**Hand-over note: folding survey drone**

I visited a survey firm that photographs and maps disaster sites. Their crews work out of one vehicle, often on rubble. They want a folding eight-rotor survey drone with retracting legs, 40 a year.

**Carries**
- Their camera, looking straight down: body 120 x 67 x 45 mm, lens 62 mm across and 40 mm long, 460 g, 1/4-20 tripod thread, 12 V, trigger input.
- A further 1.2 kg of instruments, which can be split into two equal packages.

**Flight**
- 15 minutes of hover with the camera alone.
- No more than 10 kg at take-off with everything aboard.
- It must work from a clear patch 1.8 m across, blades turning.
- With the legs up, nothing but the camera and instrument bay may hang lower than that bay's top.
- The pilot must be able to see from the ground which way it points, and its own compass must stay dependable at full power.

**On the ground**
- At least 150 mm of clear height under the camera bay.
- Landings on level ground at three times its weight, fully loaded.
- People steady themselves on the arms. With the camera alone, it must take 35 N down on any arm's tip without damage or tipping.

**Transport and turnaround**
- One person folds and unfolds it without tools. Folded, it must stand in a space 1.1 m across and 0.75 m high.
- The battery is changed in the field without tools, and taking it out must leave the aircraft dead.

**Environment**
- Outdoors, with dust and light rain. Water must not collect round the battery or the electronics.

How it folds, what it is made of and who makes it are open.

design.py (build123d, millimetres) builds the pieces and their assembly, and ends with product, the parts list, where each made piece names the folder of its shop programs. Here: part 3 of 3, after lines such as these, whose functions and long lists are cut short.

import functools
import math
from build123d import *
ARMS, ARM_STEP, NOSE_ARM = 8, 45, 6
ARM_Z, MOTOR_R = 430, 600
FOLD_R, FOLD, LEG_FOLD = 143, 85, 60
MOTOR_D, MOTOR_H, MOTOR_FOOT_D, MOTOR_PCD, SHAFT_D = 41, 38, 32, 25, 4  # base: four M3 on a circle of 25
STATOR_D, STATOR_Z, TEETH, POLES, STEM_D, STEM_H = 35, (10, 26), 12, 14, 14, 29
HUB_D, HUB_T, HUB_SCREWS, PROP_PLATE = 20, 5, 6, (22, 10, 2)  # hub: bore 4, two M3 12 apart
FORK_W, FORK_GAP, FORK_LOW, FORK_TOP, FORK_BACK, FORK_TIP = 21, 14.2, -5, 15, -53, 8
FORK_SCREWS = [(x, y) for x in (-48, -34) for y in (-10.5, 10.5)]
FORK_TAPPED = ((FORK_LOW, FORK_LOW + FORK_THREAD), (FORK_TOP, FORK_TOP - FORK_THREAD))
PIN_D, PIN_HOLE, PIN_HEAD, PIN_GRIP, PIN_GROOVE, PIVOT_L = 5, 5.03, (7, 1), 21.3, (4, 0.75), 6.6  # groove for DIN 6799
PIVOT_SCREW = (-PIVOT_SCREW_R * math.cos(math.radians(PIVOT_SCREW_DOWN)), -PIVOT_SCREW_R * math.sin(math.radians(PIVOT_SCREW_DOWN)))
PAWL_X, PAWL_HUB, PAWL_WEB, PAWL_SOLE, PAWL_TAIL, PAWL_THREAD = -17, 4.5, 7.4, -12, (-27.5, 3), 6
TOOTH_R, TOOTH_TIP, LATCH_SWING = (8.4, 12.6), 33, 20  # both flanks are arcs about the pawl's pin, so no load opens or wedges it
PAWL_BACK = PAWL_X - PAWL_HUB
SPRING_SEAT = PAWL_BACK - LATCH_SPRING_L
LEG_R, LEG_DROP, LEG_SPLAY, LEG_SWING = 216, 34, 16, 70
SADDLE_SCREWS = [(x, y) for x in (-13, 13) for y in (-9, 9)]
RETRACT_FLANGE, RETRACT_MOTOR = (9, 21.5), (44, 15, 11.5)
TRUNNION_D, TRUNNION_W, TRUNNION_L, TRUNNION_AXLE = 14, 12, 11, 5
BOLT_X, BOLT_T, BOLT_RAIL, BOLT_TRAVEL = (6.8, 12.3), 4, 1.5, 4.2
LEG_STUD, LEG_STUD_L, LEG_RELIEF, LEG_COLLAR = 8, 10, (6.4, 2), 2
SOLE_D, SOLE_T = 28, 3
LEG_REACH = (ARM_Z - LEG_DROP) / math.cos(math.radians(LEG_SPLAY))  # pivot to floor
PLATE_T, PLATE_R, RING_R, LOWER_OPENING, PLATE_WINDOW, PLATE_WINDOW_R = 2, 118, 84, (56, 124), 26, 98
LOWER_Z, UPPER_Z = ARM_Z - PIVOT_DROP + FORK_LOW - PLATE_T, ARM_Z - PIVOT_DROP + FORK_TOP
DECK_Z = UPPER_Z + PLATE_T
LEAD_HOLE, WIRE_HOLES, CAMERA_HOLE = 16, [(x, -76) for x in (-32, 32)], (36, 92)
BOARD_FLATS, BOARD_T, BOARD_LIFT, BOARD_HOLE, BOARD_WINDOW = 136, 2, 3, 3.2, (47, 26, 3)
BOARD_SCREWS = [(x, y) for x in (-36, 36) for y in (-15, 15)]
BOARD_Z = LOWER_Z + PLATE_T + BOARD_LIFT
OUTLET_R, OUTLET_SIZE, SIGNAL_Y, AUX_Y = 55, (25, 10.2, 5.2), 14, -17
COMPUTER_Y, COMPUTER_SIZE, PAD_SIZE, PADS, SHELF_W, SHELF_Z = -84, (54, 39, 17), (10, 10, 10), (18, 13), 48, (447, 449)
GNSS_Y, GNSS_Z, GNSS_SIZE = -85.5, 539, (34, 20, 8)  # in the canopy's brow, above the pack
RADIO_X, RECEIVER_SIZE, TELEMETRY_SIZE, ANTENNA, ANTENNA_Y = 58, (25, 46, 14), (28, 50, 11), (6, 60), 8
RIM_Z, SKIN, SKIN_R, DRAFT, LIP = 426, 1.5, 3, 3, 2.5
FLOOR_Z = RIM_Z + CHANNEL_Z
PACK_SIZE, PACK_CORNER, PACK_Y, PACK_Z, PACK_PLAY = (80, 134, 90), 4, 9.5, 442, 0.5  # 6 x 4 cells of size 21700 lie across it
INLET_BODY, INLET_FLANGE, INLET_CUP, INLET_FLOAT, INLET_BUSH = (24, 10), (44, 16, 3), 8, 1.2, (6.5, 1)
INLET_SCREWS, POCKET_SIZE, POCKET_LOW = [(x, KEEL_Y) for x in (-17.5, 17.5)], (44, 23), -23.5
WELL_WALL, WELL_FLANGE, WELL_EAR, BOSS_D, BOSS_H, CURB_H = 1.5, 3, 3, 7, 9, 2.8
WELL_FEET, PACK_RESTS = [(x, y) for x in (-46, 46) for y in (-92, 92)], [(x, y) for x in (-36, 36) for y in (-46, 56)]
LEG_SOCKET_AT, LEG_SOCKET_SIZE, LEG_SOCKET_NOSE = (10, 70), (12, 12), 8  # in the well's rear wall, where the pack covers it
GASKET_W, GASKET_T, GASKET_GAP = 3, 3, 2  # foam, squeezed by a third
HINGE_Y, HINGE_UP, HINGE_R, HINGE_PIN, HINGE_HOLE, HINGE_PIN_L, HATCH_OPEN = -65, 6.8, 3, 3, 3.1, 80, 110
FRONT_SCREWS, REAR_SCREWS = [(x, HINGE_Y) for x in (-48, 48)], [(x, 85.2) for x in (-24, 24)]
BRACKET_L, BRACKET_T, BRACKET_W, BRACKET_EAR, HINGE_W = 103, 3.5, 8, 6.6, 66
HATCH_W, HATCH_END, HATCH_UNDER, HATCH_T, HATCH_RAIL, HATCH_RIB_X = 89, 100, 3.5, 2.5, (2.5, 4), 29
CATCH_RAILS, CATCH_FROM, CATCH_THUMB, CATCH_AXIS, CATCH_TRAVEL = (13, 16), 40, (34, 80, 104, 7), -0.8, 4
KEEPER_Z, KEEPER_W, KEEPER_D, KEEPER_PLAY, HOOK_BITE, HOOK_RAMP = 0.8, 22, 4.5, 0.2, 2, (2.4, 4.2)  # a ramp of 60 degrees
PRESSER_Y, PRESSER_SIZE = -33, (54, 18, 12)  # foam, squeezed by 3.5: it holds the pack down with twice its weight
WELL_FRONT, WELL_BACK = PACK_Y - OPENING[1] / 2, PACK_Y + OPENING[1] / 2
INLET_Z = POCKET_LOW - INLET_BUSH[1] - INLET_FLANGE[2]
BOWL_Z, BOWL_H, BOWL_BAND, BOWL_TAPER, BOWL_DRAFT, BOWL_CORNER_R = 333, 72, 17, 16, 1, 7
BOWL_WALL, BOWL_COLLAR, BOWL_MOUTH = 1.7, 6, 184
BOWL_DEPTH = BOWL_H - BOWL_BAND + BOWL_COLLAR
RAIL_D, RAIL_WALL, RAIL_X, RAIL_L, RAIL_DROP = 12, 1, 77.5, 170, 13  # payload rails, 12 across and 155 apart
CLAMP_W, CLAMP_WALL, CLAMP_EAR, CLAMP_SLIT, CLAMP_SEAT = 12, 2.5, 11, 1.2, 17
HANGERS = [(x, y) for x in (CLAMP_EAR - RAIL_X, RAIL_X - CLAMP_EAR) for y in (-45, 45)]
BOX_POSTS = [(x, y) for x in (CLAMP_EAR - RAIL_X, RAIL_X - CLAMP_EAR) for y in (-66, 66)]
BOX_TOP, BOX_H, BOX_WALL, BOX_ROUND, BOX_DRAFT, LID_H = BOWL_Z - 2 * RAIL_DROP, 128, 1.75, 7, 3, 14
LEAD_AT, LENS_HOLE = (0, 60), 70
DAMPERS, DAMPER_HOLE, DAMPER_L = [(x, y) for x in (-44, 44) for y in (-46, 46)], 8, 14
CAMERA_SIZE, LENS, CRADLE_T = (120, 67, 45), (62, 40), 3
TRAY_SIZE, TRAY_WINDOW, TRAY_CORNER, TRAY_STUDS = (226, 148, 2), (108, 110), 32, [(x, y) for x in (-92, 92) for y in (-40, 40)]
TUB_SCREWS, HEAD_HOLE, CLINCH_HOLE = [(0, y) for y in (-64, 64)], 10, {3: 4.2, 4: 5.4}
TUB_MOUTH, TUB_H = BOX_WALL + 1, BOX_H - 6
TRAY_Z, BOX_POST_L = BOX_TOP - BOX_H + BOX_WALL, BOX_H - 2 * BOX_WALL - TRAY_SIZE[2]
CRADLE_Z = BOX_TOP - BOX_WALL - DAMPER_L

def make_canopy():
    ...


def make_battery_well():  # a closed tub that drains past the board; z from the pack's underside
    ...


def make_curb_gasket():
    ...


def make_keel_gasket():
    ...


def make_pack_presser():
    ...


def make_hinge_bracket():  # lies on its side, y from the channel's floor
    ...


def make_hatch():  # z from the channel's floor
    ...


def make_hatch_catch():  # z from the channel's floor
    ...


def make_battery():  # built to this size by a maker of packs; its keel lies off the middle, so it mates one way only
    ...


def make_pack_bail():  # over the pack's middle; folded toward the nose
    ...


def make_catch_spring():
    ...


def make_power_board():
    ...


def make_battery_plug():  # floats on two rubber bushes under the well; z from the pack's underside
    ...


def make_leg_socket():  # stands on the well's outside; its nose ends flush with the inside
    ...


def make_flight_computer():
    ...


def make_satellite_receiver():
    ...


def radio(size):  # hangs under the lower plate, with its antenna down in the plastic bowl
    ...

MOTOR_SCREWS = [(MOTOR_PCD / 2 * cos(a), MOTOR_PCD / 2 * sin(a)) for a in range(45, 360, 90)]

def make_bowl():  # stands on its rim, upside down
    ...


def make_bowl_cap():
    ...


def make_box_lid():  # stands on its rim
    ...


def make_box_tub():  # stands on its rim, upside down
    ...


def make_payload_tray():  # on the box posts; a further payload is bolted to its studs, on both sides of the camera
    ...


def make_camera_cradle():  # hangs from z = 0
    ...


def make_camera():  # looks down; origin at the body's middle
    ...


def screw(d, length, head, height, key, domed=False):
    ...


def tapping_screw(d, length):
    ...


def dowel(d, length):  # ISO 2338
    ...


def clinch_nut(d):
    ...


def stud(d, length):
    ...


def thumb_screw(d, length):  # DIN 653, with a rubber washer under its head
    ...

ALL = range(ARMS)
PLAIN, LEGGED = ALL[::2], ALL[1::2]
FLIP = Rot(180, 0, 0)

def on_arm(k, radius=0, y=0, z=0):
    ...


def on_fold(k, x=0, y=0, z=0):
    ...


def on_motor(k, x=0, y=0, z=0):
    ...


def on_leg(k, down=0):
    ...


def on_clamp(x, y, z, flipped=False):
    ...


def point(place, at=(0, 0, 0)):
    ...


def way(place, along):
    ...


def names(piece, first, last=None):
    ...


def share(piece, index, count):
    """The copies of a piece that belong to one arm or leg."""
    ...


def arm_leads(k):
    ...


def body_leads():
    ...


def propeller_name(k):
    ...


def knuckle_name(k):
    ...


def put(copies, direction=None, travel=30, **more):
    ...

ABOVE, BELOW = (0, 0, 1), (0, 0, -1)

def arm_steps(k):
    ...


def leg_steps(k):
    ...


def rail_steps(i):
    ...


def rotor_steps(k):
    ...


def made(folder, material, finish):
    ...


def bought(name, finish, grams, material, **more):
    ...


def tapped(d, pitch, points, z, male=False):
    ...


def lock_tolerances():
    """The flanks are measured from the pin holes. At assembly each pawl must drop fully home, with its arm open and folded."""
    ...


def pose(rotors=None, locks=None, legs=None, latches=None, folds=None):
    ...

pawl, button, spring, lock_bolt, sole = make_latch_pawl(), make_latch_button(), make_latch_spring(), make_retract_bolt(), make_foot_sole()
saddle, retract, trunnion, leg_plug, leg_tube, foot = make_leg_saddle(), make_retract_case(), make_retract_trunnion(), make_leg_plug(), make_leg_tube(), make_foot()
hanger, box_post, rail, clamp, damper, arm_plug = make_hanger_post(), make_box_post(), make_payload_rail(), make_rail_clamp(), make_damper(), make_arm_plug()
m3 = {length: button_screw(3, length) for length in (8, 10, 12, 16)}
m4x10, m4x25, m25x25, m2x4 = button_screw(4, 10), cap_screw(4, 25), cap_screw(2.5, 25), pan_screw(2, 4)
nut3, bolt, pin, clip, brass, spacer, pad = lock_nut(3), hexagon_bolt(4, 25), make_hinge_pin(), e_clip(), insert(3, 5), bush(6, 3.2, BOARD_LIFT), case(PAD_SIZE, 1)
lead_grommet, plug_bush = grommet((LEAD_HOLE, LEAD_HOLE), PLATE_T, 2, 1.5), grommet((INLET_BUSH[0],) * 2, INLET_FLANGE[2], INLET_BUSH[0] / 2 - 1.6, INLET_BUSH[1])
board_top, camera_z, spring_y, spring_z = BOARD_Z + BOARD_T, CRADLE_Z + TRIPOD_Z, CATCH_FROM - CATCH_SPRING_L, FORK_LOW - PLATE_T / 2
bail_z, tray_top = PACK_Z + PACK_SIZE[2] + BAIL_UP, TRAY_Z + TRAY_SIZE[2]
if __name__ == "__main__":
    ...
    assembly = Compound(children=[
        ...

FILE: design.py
        *[on_leg(k, TRUNNION_L + LEG_COLLAR) * leg_tube for k in LEGGED],  # Leg tube
        *[on_leg(k, LEG_REACH) * Rot(0, LEG_SPLAY, 0) * foot for k in LEGGED],  # Foot
        *[on_leg(k, LEG_REACH) * Rot(0, LEG_SPLAY, 0) * Pos(0, 0, SOLE_T) * sole for k in LEGGED],  # Foot sole
        Pos(0, 0, BOARD_Z) * make_power_board(),  # Power board-1
        *[Pos(x, y, BOARD_Z - BOARD_LIFT) * spacer for x, y in BOARD_SCREWS],  # Board spacer
        *[Pos(x, y, board_top) * m3[12] for x, y in BOARD_SCREWS],  # Board screw
        *[Pos(x, y, LOWER_Z) * FLIP * nut3 for x, y in BOARD_SCREWS],  # Board nut
        *[on_arm(k, OUTLET_R, 0, board_top - ARM_Z) * arm_plug for k in ALL],  # Arm plug
        *[Pos(x, y, LOWER_Z) * lead_grommet for x, y in [*WIRE_HOLES, CAMERA_HOLE]],  # Lead grommet
        Pos(*LEAD_AT, BOX_TOP - PLATE_T) * lead_grommet,  # Lead grommet-4
        Pos(*LEAD_AT, BOWL_Z) * lead_grommet,  # Lead grommet-5
        Pos(-RADIO_X, 0, LOWER_Z) * FLIP * radio(RECEIVER_SIZE),  # Control receiver-1
        Pos(RADIO_X, 0, LOWER_Z) * FLIP * radio(TELEMETRY_SIZE),  # Telemetry radio-1
        Pos(0, 0, PACK_Z) * make_battery_well(),  # Battery well-1
        Pos(LEG_SOCKET_AT[0], WELL_BACK + WELL_WALL, PACK_Z + LEG_SOCKET_AT[1]) * Rot(-90, 0, 0) * make_leg_socket(),  # Leg socket-1
        *[Pos(x, y, DECK_Z + WELL_EAR) * m3[8] for x, y in WELL_FEET],  # Deck screw, nylon patch
        *[Pos(x, y, FLOOR_Z - SKIN) * brass for x, y in FRONT_SCREWS + REAR_SCREWS],  # Insert
        *[Pos(x, y, PACK_Z + POCKET_LOW) * FLIP * brass for x, y in INLET_SCREWS],  # Insert
        *[Pos(x, COMPUTER_Y + y, SHELF_Z[1]) * pad for x in (-PADS[0], PADS[0]) for y in (-PADS[1], PADS[1])],  # Damping pad
        Pos(0, COMPUTER_Y, SHELF_Z[1] + PAD_SIZE[2]) * make_flight_computer(),  # Flight computer-1
        Pos(0, GNSS_Y, GNSS_Z) * make_satellite_receiver(),  # Satellite receiver-1
        Pos(0, 0, PACK_Z) * make_battery_plug(),  # Battery plug-1
        *[Pos(x, y, PACK_Z + INLET_Z) * plug_bush for x, y in INLET_SCREWS],  # Plug bush
        *[Pos(x, y, PACK_Z + INLET_Z - INLET_BUSH[1]) * FLIP * m3[10] for x, y in INLET_SCREWS],  # Plug screw, nylon patch
        Pos(0, 0, PACK_Z - GASKET_GAP) * make_keel_gasket(),  # Keel gasket-1
        Pos(0, 0, FLOOR_Z - SKIN - GASKET_GAP) * make_curb_gasket(),  # Curb gasket-1
        Pos(0, 0, PACK_Z) * make_battery(),  # Battery-1
        Pos(0, PACK_Y, bail_z) * make_pack_bail(),  # Pack bail-1
        Pos(0, 0, RIM_Z) * make_canopy(),  # Canopy-1
        *[Pos(x, y, FLOOR_Z + BRACKET_T) * m3[10] for x, y in FRONT_SCREWS],  # Canopy screw, nylon patch
        *[Pos(x, y, FLOOR_Z) * m3[10] for x, y in REAR_SCREWS],  # Canopy screw, nylon patch
        Pos(0, HINGE_Y, FLOOR_Z) * Rot(90, 0, 0) * make_hinge_bracket(),  # Hinge bracket-1
        Pos(-HINGE_PIN_L / 2, HINGE_Y, FLOOR_Z + HINGE_UP) * Rot(0, 90, 0) * dowel(HINGE_PIN, HINGE_PIN_L),  # Hatch pin-1
        Pos(0, 0, FLOOR_Z) * make_hatch(),  # Hatch-1
        Pos(0, PRESSER_Y, FLOOR_Z + HATCH_UNDER - PRESSER_SIZE[2]) * make_pack_presser(),  # Pack presser-1
        Pos(0, 0, FLOOR_Z) * make_hatch_catch(),  # Hatch catch-1
        Pos(0, spring_y, FLOOR_Z + CATCH_AXIS) * Rot(-90, 0, 0) * make_catch_spring(),  # Catch spring-1
        Pos(0, spring_y - 3, FLOOR_Z + CATCH_AXIS) * Rot(90, 0, 0) * tapping_screw(2.2, 22),  # Catch screw-1
        *[Pos(x, y, BOWL_Z + BOWL_WALL) * hanger for x, y in HANGERS],  # Hanger post
        *[Pos(x, y, LOWER_Z + PLATE_T) * m4x10 for x, y in HANGERS],  # Post screw, nylon patch
        Pos(0, 0, BOWL_Z + BOWL_DEPTH) * Rot(0, 180, 0) * make_bowl(),  # Bowl-1
        Pos(0, 0, BOWL_Z + BOWL_H - BOWL_BAND) * make_bowl_cap(),  # Bowl cap-1
        *[Pos(x, RAIL_L / 2, BOWL_Z - RAIL_DROP) * Rot(90, 0, 0) * rail for x in (-RAIL_X, RAIL_X)],  # Payload rail
        *[on_clamp(x, y, BOWL_Z) * clamp for x, y in HANGERS],  # Rail clamp
        *[on_clamp(x, y, BOX_TOP, True) * clamp for x, y in BOX_POSTS],  # Rail clamp
        *[Pos(x, y, BOWL_Z - CLAMP_SEAT) * FLIP * m4x25 for x, y in HANGERS],  # Hanger screw, nylon patch
        *[Pos(x, y, BOX_TOP + CLAMP_SEAT) * Rot(0, 0, 30) * bolt for x, y in BOX_POSTS],  # Box bolt, nylon patch
        Pos(0, 0, BOX_TOP - LID_H) * make_box_lid(),  # Box lid-1
        *[Pos(x, y, tray_top) * box_post for x, y in BOX_POSTS],  # Box post
        *[Pos(x, y, BOX_TOP - BOX_WALL) * damper for x, y in DAMPERS],  # Camera damper
        Pos(0, 0, CRADLE_Z) * make_camera_cradle(),  # Camera cradle-1
        Pos(0, 0, camera_z) * make_camera(),  # Camera-1
        Pos(0, CAMERA_SIZE[1] / 2 + 4, camera_z) * Rot(-90, 0, 0) * screw(6.35, 9.5, 11, 3.4, 4, True),  # Tripod screw-1
        Pos(0, 0, TRAY_Z) * make_payload_tray(),  # Payload tray-1
        *[Pos(x, y, TRAY_Z) * stud(4, 12) for x, y in TRAY_STUDS],  # Payload stud
        *[Pos(x, y, tray_top) * clinch_nut(4) for x, y in TUB_SCREWS],  # Tub nut
        *[Pos(x, y, TRAY_Z) * FLIP * m4x10 for x, y in BOX_POSTS],  # Post screw, nylon patch
        Pos(0, 0, BOX_TOP - BOX_H + TUB_H) * FLIP * make_box_tub(),  # Box tub-1
        *[Pos(x, y, BOX_TOP - BOX_H) * FLIP * thumb_screw(4, 8) for x, y in TUB_SCREWS],  # Tub screw
    ])

    TEAL, BLACK, GREY, ANODISED = "#0b86b0 paint", "#1b1b1d plastic", "#3c3a38 plastic", "black anodised"
    MOTOR = "brushless outrunner motor 3516, 400 rpm/V, 22.2 V 450 W, sensorless, magnets N42SH"
    RETRACT = "electric retract actuator 5 V 0.6 A with lead screw, end switches and a down-lock bolt that holds 25 N m"
    BATTERY = "lithium-ion battery 6S 21.6 V 18 Ah 180 A of 24 cells 21700, in a hard case with a bail, with 175 A fuse, protection, thermistor and anti-spark socket"
    hinge = [0, HINGE_Y, FLOOR_Z + HINGE_UP]
    cheek_threads = [{"male": False, "d": 2, "pitch": 0.4, "from": [PIVOT_SCREW[0], side * FORK_W / 2, PIVOT_SCREW[1]], "to": [PIVOT_SCREW[0], side * FORK_GAP / 2, PIVOT_SCREW[1]]} for side in (1, -1)]

    product = {
        "name": "Folding octocopter survey drone",
        "yearly": 40,
        "pieces": {
            "Lower plate": made("lower_plate", "aluminium 7075-T6", ANODISED),
            "Upper plate": made("upper_plate", "aluminium 7075-T6", ANODISED),

            "Root fork": made("root_fork", "aluminium 7075-T6", ANODISED) | {"threads": [hole for z in FORK_TAPPED for hole in tapped(3, 0.5, FORK_SCREWS, z)] + cheek_threads},
            "Knuckle": made("knuckle", "aluminium 7075-T6", ANODISED),
            "Leg knuckle": made("leg_knuckle", "aluminium 7075-T6", ANODISED),
            "Pivot pin": made("pivot_pin", "stainless steel 303", "stainless steel") | {"threads": tapped(3, 0.5, [(0, 0)], (PIN_HEAD[1], -PIVOT_L))},
            "Latch pawl": made("latch_pawl", "aluminium 7075-T6", ANODISED) | {"threads": tapped(3, 0.5, [(PAWL_X, 0)], (PAWL_SOLE, PAWL_SOLE + PAWL_THREAD))},
            "Latch button": made("latch_button", "PA12", BLACK),
            "Latch spring": made("latch_spring", "stainless steel 304", "stainless steel"),
            "Catch spring": made("catch_spring", "stainless steel 304", "stainless steel"),
            "Sleeve": made("sleeve", "PA12", "#232323 plastic"),
            "End cap": made("end_cap", "PA12", TEAL),
            "Motor seat": made("motor_seat", "aluminium 6061-T6", ANODISED),
            "Cap plate": made("cap_plate", "aluminium 6061-T6", "aluminium"),
            "Lamp pod": made("lamp_pod", "PA12", TEAL),
            "Leg saddle": made("leg_saddle", "PA12", TEAL),
            "Leg plug": made("leg_plug", "stainless steel 17-4PH", "stainless steel"),  # from bar aged to H1025
            "Foot": made("foot", "PA12", TEAL),
            "Power board": made("power_board", "FR4", "green"),
            "Battery well": made("battery_well", "PA12", BLACK),
            "Keel gasket": made("keel_gasket", "foam", "black rubber"),
            "Curb gasket": made("curb_gasket", "foam", "black rubber"),
            "Pack presser": made("pack_presser", "foam", "black rubber"),
            "Canopy": made("canopy", "ABS", TEAL),
            "Hinge bracket": made("hinge_bracket", "aluminium 6061-T6", ANODISED),
            "Hatch": made("hatch", "PA12", GREY),
            "Hatch catch": made("hatch_catch", "PA12", TEAL),
            "Hanger post": made("hanger_post", "aluminium 6061-T6", ANODISED),
            "Bowl": made("bowl", "ABS", TEAL),
            "Bowl cap": made("bowl_cap", "ABS", TEAL),
            "Rail clamp": made("rail_clamp", "PA12", BLACK),
            "Box lid": made("box_lid", "ABS", "#0e0e10 paint"),
            "Box tub": made("box_tub", "ABS", "#0e0e10 paint"),
            "Box post": made("box_post", "aluminium 6061-T6", ANODISED),
            "Payload tray": made("payload_tray", "aluminium 6061-T6", ANODISED),
            "Camera cradle": made("camera_cradle", "PA12", BLACK),
            "Motor base": bought(MOTOR, "chrome", 20, "aluminium", threads=tapped(3, 0.5, MOTOR_SCREWS, (0, 6))),
            "Motor stator": bought(MOTOR, "copper", 72, "electrical steel NO20"),  # insulated laminations of 0.2 under the copper coils
            "Motor rotor": bought(MOTOR, "chrome", 61, "mild steel", threads=tapped(3, 0.5, [(-HUB_SCREWS, 0), (HUB_SCREWS, 0)], (MOTOR_H, MOTOR_H - 6.5))),
            "Motor bearing": bought(MOTOR, "stainless steel", 2, "stainless steel"),
            "Propeller CW": bought("carbon propeller 15 x 5 inch, clockwise", "#3b3836 plastic", 22, "carbon fibre"),
            "Propeller CCW": bought("carbon propeller 15 x 5 inch, anticlockwise", "#3b3836 plastic", 22, "carbon fibre"),
            "Arm tube": bought("square tube of high-modulus carbon 12 x 12 x 1, cut and pierced", "#1c1b1a plastic", 32, "carbon fibre"),
            "Payload rail": bought("carbon tube 12 x 1 x 170", "#1c1b1a plastic", 9, "carbon fibre"),
            "Speed controller": bought("brushless speed controller 6S 40 A", BLACK, 20, "FR4"),
            "Retract case": bought(RETRACT, BLACK, 56, "aluminium", threads=tapped(2.5, 0.45, SADDLE_SCREWS, (RETRACT_FLANGE[1], RETRACT_FLANGE[1] - 7))),
            "Retract trunnion": bought(RETRACT, "chrome", 14, "stainless steel", threads=tapped(LEG_STUD, 1.25, [(0, 0)], (-TRUNNION_L, 1))),
            "Retract bolt": bought(RETRACT, "stainless steel", 2.4, "stainless steel"),
            "Leg tube": bought("tapered carbon tube 18 to 10 x 390", "#1c1b1a plastic", 19, "carbon fibre"),
            "Heading lamp": bought("LED lamp module 12 V 1 W", "clear", 6, "PC"),
            "Battery": bought(BATTERY, BLACK, 1950, "ABS"),
            "Pack bail": bought(BATTERY, "stainless steel", 6, "stainless steel"),
            "Battery plug": bought("blind-mate power plug 180 A with two contacts of 8 mm", BLACK, 32, "PA6"),
            "Plug bush": bought("rubber bush with a flanged steel sleeve for M3, 1 mm of float", "black rubber", 0.6, "rubber"),
            "Arm plug": bought("XT30 plug and board socket, 30 A peak", "yellow plastic", 3, "PA6"),
            "Leg socket": bought("DC socket 5.5 x 2.1, 5 A, with a sealed back", BLACK, 3, "PA6"),
            "Flight computer": bought("flight controller 5 V 2 W with gyroscopes, accelerometers and barometer", BLACK, 40, "ABS"),
            "Satellite receiver": bought("GNSS receiver with patch antenna, 5 V 0.3 W", BLACK, 14, "ABS"),
            "Compass": bought("three-axis compass module with CAN bus, 5 V 0.1 W", BLACK, 2, "ABS"),
            "Control receiver": bought("radio control receiver 2.4 GHz with whip antenna, 5 V 0.5 W", BLACK, 20, "ABS"),
            "Telemetry radio": bought("telemetry radio 920 MHz with whip antenna, 5 V 0.5 W", BLACK, 26, "ABS"),
            "Camera": bought("survey camera 24 MP with 20 mm lens, trigger input and exposure output, 12 V 4 W", BLACK, 460, "ABS",
                             threads=[{"male": False, "d": 6.35, "pitch": 1.27, "from": [0, CAMERA_SIZE[1] / 2, 0], "to": [0, CAMERA_SIZE[1] / 2 - 7, 0]}]),
            "Tripod screw": bought("camera screw 1/4-20 x 3/8 with nylon patch", "stainless steel", 4, "stainless steel", threads=tapped(6.35, 1.27, [(0, 0)], (0, -9.5), True)),
            "Camera damper": bought("rubber ball damper for 8 mm holes", "black rubber", 3, "silicone"),
            "Tub screw": bought("knurled thumb screw M4 x 8 with a bonded rubber washer", "stainless steel", 7, "stainless steel", threads=tapped(4, 0.7, [(0, 0)], (0, -8), True)),
            "Damping pad": bought("self-adhesive pad of soft foam 10 x 10 x 10, 0.5 N/mm", "grey rubber", 0.1, "foam"),  # the flight computer rings at 35 Hz at most, under half the rotors' speed
            "Hinge pin": bought("headed hinge pin 5 h7 x 21 with groove for an E-clip, hardened and ground", "stainless steel", 3.8, "stainless steel"),
            "Loom sleeve": bought("silicone sleeving 7 x 0.3", "black rubber", 0.3, "silicone"),
            "Slot grommet": bought("oval grommet for a slot 18 x 7.6 in 1 mm", "black rubber", 0.2, "silicone"),
            "Lead grommet": bought("open grommet for a hole of 16 in 2 mm", "black rubber", 0.8, "rubber"),
            "Board spacer": bought("nylon spacer 6 x 3.2 x 3", "white plastic", 0.1, "PA6"),
            **{name: {"bought": size, "finish": "stainless steel"} for name, size in {
                "Fork screw, thread lock": "ISO7380 M3x8", "Latch screw, thread lock": "ISO7380 M3x8", "Seat screw, thread lock": "ISO7380 M3x16",
                "Motor screw, thread lock": "ISO7380 M3x8", "Cap screw, thread lock": "ISO7380 M3x12", "Saddle screw, thread lock": "ISO4762 M2.5x25",
                "Hanger screw, nylon patch": "ISO4762 M4x25", "Box bolt, nylon patch": "ISO4017 M4x25", "Post screw, nylon patch": "ISO7380 M4x10", "Board screw": "ISO7380 M3x12",
                "Canopy screw, nylon patch": "ISO7380 M3x10", "Deck screw, nylon patch": "ISO7380 M3x8", "Plug screw, nylon patch": "ISO7380 M3x10",
                "Lamp screw": "TAPPING 2.9x13", "Catch screw": "TAPPING 2.2x22", "Board nut": "ISO10511 M3", "Pin clip": "DIN6799 4", "Hatch pin": "ISO2338 3x80",
                "Pivot screw, thread lock": "ISO7045 M2x4",
                "Deck nut": "CLINCH M3",  # of precipitation-hardened stainless, for sheet up to 90 HRB: the usual soft grade doesn't clinch in 7075-T6
                "Tub nut": "CLINCH M4", "Payload stud": "STUD M4x12"}.items()},
            "Insert": {"bought": "INSERT M3x5"},
            "Foot sole": {"bought": "FOOT 28x3", "finish": "black rubber"},
        },
        "bodies": {
            "frame": ["Lower plate-1"],
            **{f"arm {k + 1}": [
                knuckle_name(k), *[f"{piece}-{k + 1}" for piece in ("Loom sleeve", "Arm tube", "Speed controller", "Sleeve", "End cap", "Motor seat", "Motor base", "Motor stator")],
                *share("Slot grommet", k, 3), *share("Seat screw, thread lock", k, 2), *share("Motor bearing", k, 2), *share("Motor screw, thread lock", k, 4),
                *([f"Leg saddle-{k // 2 + 1}", f"Retract case-{k // 2 + 1}", *share("Saddle screw, thread lock", k // 2, 4)] if k in LEGGED else []),
                *(["Lamp pod-1", "Heading lamp-1", "Compass-1", *names("Lamp screw", 1, 2)] if k == NOSE_ARM else [])] for k in ALL},
            **{f"rotor {k + 1}": [f"Motor rotor-{k + 1}", propeller_name(k), f"Cap plate-{k + 1}", *share("Cap screw, thread lock", k, 2)] for k in ALL},
            **{f"latch {k + 1}": [f"{piece}-{k + 1}" for piece in ("Latch pawl", "Latch button", "Latch screw, thread lock")] for k in ALL},
            **{f"leg {n}": [f"{piece}-{n}" for piece in ("Retract trunnion", "Leg plug", "Leg tube", "Foot", "Foot sole")] for n in range(1, 5)},
            **{f"leg lock {n}": [f"Retract bolt-{n}"] for n in range(1, 5)},
            "pack bail": ["Pack bail-1"],
            "hatch": ["Hatch-1", "Pack presser-1"],
            "hatch catch": ["Hatch catch-1", "Catch screw-1"],
        },
        "joins": [
            *[[f"Pin clip-{k + 1}", f"Hinge pin-{k + 1}", "snap"] for k in ALL],
            *[[name, f"Root fork-{k + 1}", "glue"] for k in ALL for name in share("Pivot pin", k, 2)],  # retaining compound
            *[[f"{piece}-{k + 1}", knuckle_name(k), "glue"] for k in ALL for piece in ("Loom sleeve", "Arm tube")],
            *[[name, f"Arm tube-{k + 1}", "snap"] for k in ALL for name in share("Slot grommet", k, 3)],
            *[[name, "Lower plate-1", "snap"] for name in names("Lead grommet", 1, 3)], ["Lead grommet-4", "Box lid-1", "snap"], ["Lead grommet-5", "Bowl-1", "snap"],
            *[[f"{piece}-{k + 1}", f"Arm tube-{k + 1}", "glue"] for k in ALL for piece in ("End cap", "Speed controller", "Sleeve")],  # the last two with silicone, which peels for a repair
            *[[f"Foot sole-{n}", f"Foot-{n}", "glue"] for n in range(1, 5)],
            *[[f"{piece}-{n}", f"Leg tube-{n}", "glue"] for n in range(1, 5) for piece in ("Leg plug", "Foot")],  # the plug's stud goes in with thread lock, and the foot is then bonded level
            *[[f"Leg saddle-{k // 2 + 1}", f"Arm tube-{k + 1}", "clamp"] for k in LEGGED],
            ["Lamp pod-1", f"Arm tube-{NOSE_ARM + 1}", "glue"], ["Compass-1", "Lamp pod-1", "glue"],
            *[[plug, "Power board-1", "solder"] for plug in names("Arm plug", 1, ARMS)],  # of an arm's pair only the socket is soldered, and the plug pulls out
            *[[pad, other, "glue"] for pad in names("Damping pad", 1, 4) for other in ("Battery well-1", "Flight computer-1")],
            *[[name, "Battery well-1", "glue"] for name in ("Keel gasket-1", "Curb gasket-1", "Satellite receiver-1", "Leg socket-1")], ["Pack presser-1", "Hatch-1", "glue"],
            *[[name, "Lower plate-1", "glue"] for name in ("Control receiver-1", "Telemetry radio-1")],
            *[[name, "Battery plug-1", "snap"] for name in names("Plug bush", 1, 2)],
            *[[name, "Battery well-1", "press"] for name in names("Insert", 1, 6)],  # knurled, and melted in with a hot iron
            *[[name, "Upper plate-1", "press"] for name in names("Deck nut", 1, 4)],
            *[[name, "Payload tray-1", "press"] for name in names("Tub nut", 1, 2) + names("Payload stud", 1, 4)],
            ["Hatch pin-1", "Hinge bracket-1", "glue"], ["Bowl cap-1", "Bowl-1", "glue"],  # retaining compound; solvent cement
            *[[name, f"Payload rail-{i % 2 + 1}", "clamp"] for i in range(4) for name in share("Rail clamp", i, 2)],
            *[[name, other, "snap"] for name in names("Camera damper", 1, 4) for other in ("Box lid-1", "Camera cradle-1")],
        ],
        "joints": [
            *[{"name": f"latch {k + 1}", "type": "hinge", "on": "frame", "moves": f"latch {k + 1}", "at": point(on_fold(k, PAWL_X)), "axis": way(on_arm(k), (0, 1, 0)),
               "range": [0, LATCH_SWING]} for k in ALL],
            # To stow the aircraft, lift the pack out, tilt it and lock the four plain arms down; it then stands on their end caps while the legs retract on the outside supply and their arms are folded.
            *[{"name": f"fold {k + 1}", "type": "hinge", "on": "frame", "moves": f"arm {k + 1}", "at": point(on_fold(k)), "axis": way(on_arm(k), (0, 1, 0)),
               "range": [0, LEG_FOLD if k in LEGGED else FOLD], "after": {f"latch {k + 1}": LATCH_SWING} | ({f"leg lock {k // 2 + 1}": BOLT_TRAVEL, f"leg {k // 2 + 1}": LEG_SWING} if k in LEGGED else {}),
               "holds_by": [f"Latch pawl-{k + 1}", knuckle_name(k)], "lifted": True} for k in ALL],
            *[{"name": f"rotor {k + 1}", "type": "hinge", "on": f"arm {k + 1}", "moves": f"rotor {k + 1}", "at": point(on_motor(k, z=STEM_H / 2)), "axis": way(on_motor(k), ABOVE)} for k in ALL],
            *[{"name": f"leg {k // 2 + 1}", "type": "hinge", "on": f"arm {k + 1}", "moves": f"leg {k // 2 + 1}", "at": point(on_leg(k)), "axis": way(on_arm(k), (0, -1, 0)),
               "range": [0, LEG_SWING], "after": {f"leg lock {k // 2 + 1}": BOLT_TRAVEL}, "lifted": True} for k in LEGGED],
            *[{"name": f"leg lock {k // 2 + 1}", "type": "slide", "on": f"arm {k + 1}", "moves": f"leg lock {k // 2 + 1}",
               "at": point(on_arm(k, LEG_R + BOLT_X[1], 0, RETRACT_FLANGE[0] + BOLT_T / 2 - LEG_DROP)), "axis": way(on_arm(k), (1, 0, 0)), "range": [0, BOLT_TRAVEL]} for k in LEGGED],
            {"name": "pack bail", "type": "hinge", "on": "frame", "moves": "pack bail", "at": [0, PACK_Y, bail_z], "axis": [-1, 0, 0], "slack": True},
            {"name": "hatch", "type": "hinge", "on": "frame", "moves": "hatch", "at": hinge, "axis": [1, 0, 0], "range": [0, HATCH_OPEN], "after": {"hatch catch": CATCH_TRAVEL},
             "holds_by": ["Hatch catch-1", "Battery well-1"]},
            {"name": "hatch catch", "type": "slide", "on": "hatch", "moves": "hatch catch", "at": [0, WELL_BACK, FLOOR_Z + HINGE_UP], "axis": [0, -1, 0], "range": [0, CATCH_TRAVEL]},
        ],
        "stops": [
            *[{"joint": f"fold {k + 1}", "at": at, "between": [knuckle_name(k), f"{other}-{k + 1}"]} for k in ALL for at, other in ((0, "Hinge pin"), (LEG_FOLD if k in LEGGED else FOLD, "Root fork"))],
            *[{"joint": f"latch {k + 1}", "at": at, "between": [f"Latch pawl-{k + 1}", other]} for k in ALL for at, other in ((0, f"Root fork-{k + 1}"), (LATCH_SWING, "Lower plate-1"))],
            *[{"joint": f"leg {n}", "at": 0, "between": [f"Retract trunnion-{n}", f"Retract case-{n}"]} for n in range(1, 5)],
            *[{"joint": f"leg lock {n}", "at": at, "between": [f"Retract bolt-{n}", f"Retract case-{n}"]} for n in range(1, 5) for at in (0, BOLT_TRAVEL)],
            {"joint": "hatch", "at": 0, "between": ["Hatch-1", "Canopy-1"]}, {"joint": "hatch", "at": HATCH_OPEN, "between": ["Hatch-1", "Hinge bracket-1"]},
            {"joint": "hatch catch", "at": 0, "between": ["Catch screw-1", "Hatch-1"]}, {"joint": "hatch catch", "at": CATCH_TRAVEL, "between": ["Hatch catch-1", "Hatch-1"]},
        ],
        "springs": [
            *[{"copy": f"Latch spring-{k + 1}", "from": ["frame", point(on_fold(k, SPRING_SEAT, 0, spring_z))], "to": [f"latch {k + 1}", point(on_fold(k, PAWL_BACK, 0, spring_z))]} for k in ALL],
            {"copy": "Catch spring-1", "from": ["hatch", [0, spring_y, FLOOR_Z + CATCH_AXIS]], "to": ["hatch catch", [0, CATCH_FROM, FLOOR_Z + CATCH_AXIS]]},
        ],
        "drives": [
            *[{"joint": f"rotor {k + 1}", "by": [f"Motor stator-{k + 1}", f"Motor rotor-{k + 1}"], "rated": 0.3, "peak": 0.45, "speed": 6400 * 6} for k in ALL],
            *[{"joint": f"leg {n}", "by": [f"Retract case-{n}", f"Retract trunnion-{n}"], "rated": 0.6, "peak": 1.2, "speed": 25, "brake": True}
              for n in range(1, 5)],  # the self-locking screw holds the leg up; down, it stands between its stop and the bolt, with 2.4 N m at rest, 7 in a landing on four feet and 15 on two
            *[{"joint": f"leg lock {n}", "by": [f"Retract case-{n}", f"Retract bolt-{n}"], "rated": 60, "peak": 120, "speed": 4.4}
              for n in range(1, 5)],  # the same lead screw: it draws the bolt before it swings the leg, and shoots it afterward
        ],
        "tolerances": lock_tolerances(),
        "tools": [{"on": "Payload tray-1", "at": [0, 0, tray_top], "payload_kg": 1.2}],  # half in each bay; with box and camera the rails then carry 2.4 kg, and the dampers only the camera
        "balances": True,  # it flies
        # Rails: VBAT 21.6 V, 49 A in hover and 170 A at peak, from the pack and its 175 A fuse through the 180 A plug, two 8 AWG leads and the shunts of the power board.
        #   Each arm has a 30 A fuse, and each step-down module one of 1 A.
        #   5 V 1 A (step-down module U5): flight computer, and through it satellite receiver, compass, control receiver and telemetry radio, 0.7 A in all.
        #   5 V 1 A each (U2, U4, U6, U8): the retracts, 0.6 A. 12 V 1 A each: camera, 0.35 A (U3), and heading lamp, 0.1 A (U7).
        #   Leg socket: 5 V from outside, 3.1 A at most, through an electronic fuse that opens above 5.5 V, then through an ideal diode to each 5 V rail of U2, U4, U5, U6 and U8. These diodes let nothing back out and part the rails, so a short at one leg can't stop the flight computer.
        #   A further ideal diode behind each of these modules keeps the outside current from VBAT, and so from the motors.
        # Each motor, 21 A at peak: three phase wires from its 40 A speed controller, which has a 16 AWG pair from its XT30 and a signal lead from the board.
        # Each retract: three cores from the board (5 V, ground, gear signal). Lamp: two cores. Compass: four cores from the flight computer.
        # Camera: a two-core supply from the board, and a three-core lead by which the flight computer triggers it and logs each exposure.
        # Flight computer: one harness for the eight throttle signals and the gear signal, one for its supply and the volt and ampere readings.
        # Stop: the transmitter's switch cuts all throttle signals; pulling the pack isolates the aircraft.
        # The thin leads part at small pin plugs inside the sleeve, and end in JST GH plugs at the board, but the leg socket's in an XH with two pins a pole; these aren't drawn
        "cables": [*[lead for k in ALL for lead in arm_leads(k)], *body_leads()],
        "order": [
            put("Lower plate-1"), put(names("Lead grommet", 1, 3), ABOVE, 10), put(names("Root fork", 1, 8), ABOVE), put(names("Fork screw, thread lock", 1, 32), BELOW),
            put(names("Hanger post", 1, 4), BELOW), put(names("Post screw, nylon patch", 1, 4), ABOVE),
            {"group": "board", "steps": [put("Power board-1"), put(names("Arm plug", 1, 8), ABOVE)]},
            put(names("Board spacer", 1, 4), ABOVE), put("@board", ABOVE), put(names("Board screw", 1, 4), ABOVE), put(names("Board nut", 1, 4), BELOW),
            put(["Control receiver-1", "Telemetry radio-1"], BELOW, 20),
            *[step for k in ALL for step in arm_steps(k)],
            {"group": "deck", "steps": [put("Upper plate-1"), put(names("Deck nut", 1, 4), BELOW, 10)]},
            put("@deck", ABOVE), put(names("Fork screw, thread lock", 33, 64), ABOVE),
            {"group": "plug", "steps": [put("Battery plug-1"), put(names("Plug bush", 1, 2), BELOW, 10)]},
            {"group": "well", "steps": [put("Battery well-1"), put("Leg socket-1", (0, 1, 0)), put(names("Insert", 1, 4), ABOVE), put(names("Insert", 5, 6), BELOW),
                                        put("@plug", BELOW), put(names("Plug screw, nylon patch", 1, 2), BELOW), put("Keel gasket-1", ABOVE, 110), put("Curb gasket-1", ABOVE, 15),
                                        put(names("Damping pad", 1, 4), ABOVE, 20), put("Flight computer-1", path=[[0, 0, 3], [0, -50, 0]]), put("Satellite receiver-1", ABOVE, 15)]},
            put("@well", ABOVE, 50), put(names("Deck screw, nylon patch", 1, 4), ABOVE),
            *[step for k in LEGGED for step in leg_steps(k)],
            {"group": "pod", "steps": [put("Lamp pod-1"), put("Compass-1", BELOW)]}, put("@pod", ABOVE), put("Heading lamp-1", BELOW), put(names("Lamp screw", 1, 2), BELOW),
            {"group": "bowl", "steps": [put("Bowl-1"), put("Lead grommet-5", ABOVE, 10), put("Bowl cap-1", ABOVE)]}, put("@bowl", BELOW, 90), *rail_steps(0), *rail_steps(1),
            {"group": "camera", "steps": [put("Camera cradle-1"), put(names("Camera damper", 1, 4), ABOVE), put("Camera-1", BELOW, 50), put("Tripod screw-1", (0, 1, 0)),
                                          put("Box lid-1", ABOVE), put("Lead grommet-4", ABOVE, 10)]},
            put("@camera", BELOW), put(names("Box post", 1, 4), BELOW),
            {"group": "tray", "steps": [put("Payload tray-1"), put(names("Payload stud", 1, 4), BELOW, 15), put(names("Tub nut", 1, 2), ABOVE, 10)]},
            put("@tray", BELOW), put(names("Post screw, nylon patch", 5, 8), BELOW), put("Box tub-1", BELOW, 120), put(names("Tub screw", 1, 2), BELOW),
            put("Canopy-1", ABOVE, 130), put(names("Canopy screw, nylon patch", 3, 4), ABOVE),
            put(["Battery-1", "Pack bail-1"], ABOVE, 120),
            {"group": "hatch", "steps": [put("Hatch-1"), put("Hatch catch-1", (0, 1, 0), 70), put("Catch spring-1", BELOW), put("Catch screw-1", (0, -1, 0), 24), put("Pack presser-1", BELOW),
                                         put("Hinge bracket-1", BELOW), put("Hatch pin-1", (1, 0, 0), 95)]},
            put("@hatch", path=[[0, -HOOK_BITE - 0.3, 0], [0, 0, 50]]), put(names("Canopy screw, nylon patch", 1, 2), ABOVE),
            *[step for k in ALL for step in rotor_steps(k)],
        ],
        "show": [
            {"move": pose(rotors=3, locks=1), "seconds": 1, "steady": True},
            {"move": pose(rotors=9, legs=1), "seconds": 1.6, "steady": True},
            {"move": pose(latches=1), "seconds": 0.2},
            {"move": pose(folds=1), "seconds": 1.1},
            {"move": pose(latches=0), "seconds": 0.2},
            {"move": pose(latches=1), "seconds": 0.2},
            {"move": pose(folds=0), "seconds": 0.9},
            {"move": pose(latches=0), "seconds": 0.2},
            {"move": pose(rotors=12, legs=0), "seconds": 1.1},
            {"move": pose(locks=0), "seconds": 0.2},
        ],
        "spec": {
            "grams": 7500,
            "size": [1270, 1270, 565],  # with the propellers parked across their arms; 1,581 over the turning blades
            "volts": 21.6, "watts": 1050, "run_hours": 0.25, "use": "outdoor", "rpm": 4500,
            "loads": [{"on": f"Motor base-{k + 1}", "newtons": 22, "way": [0, 0, 1]} for k in (0, 1)]
                     + [{"on": "End cap-1", "newtons": 43, "way": [0, 0, -1]}],  # a hand on an arm's tip; more tips the aircraft over
        },
    }
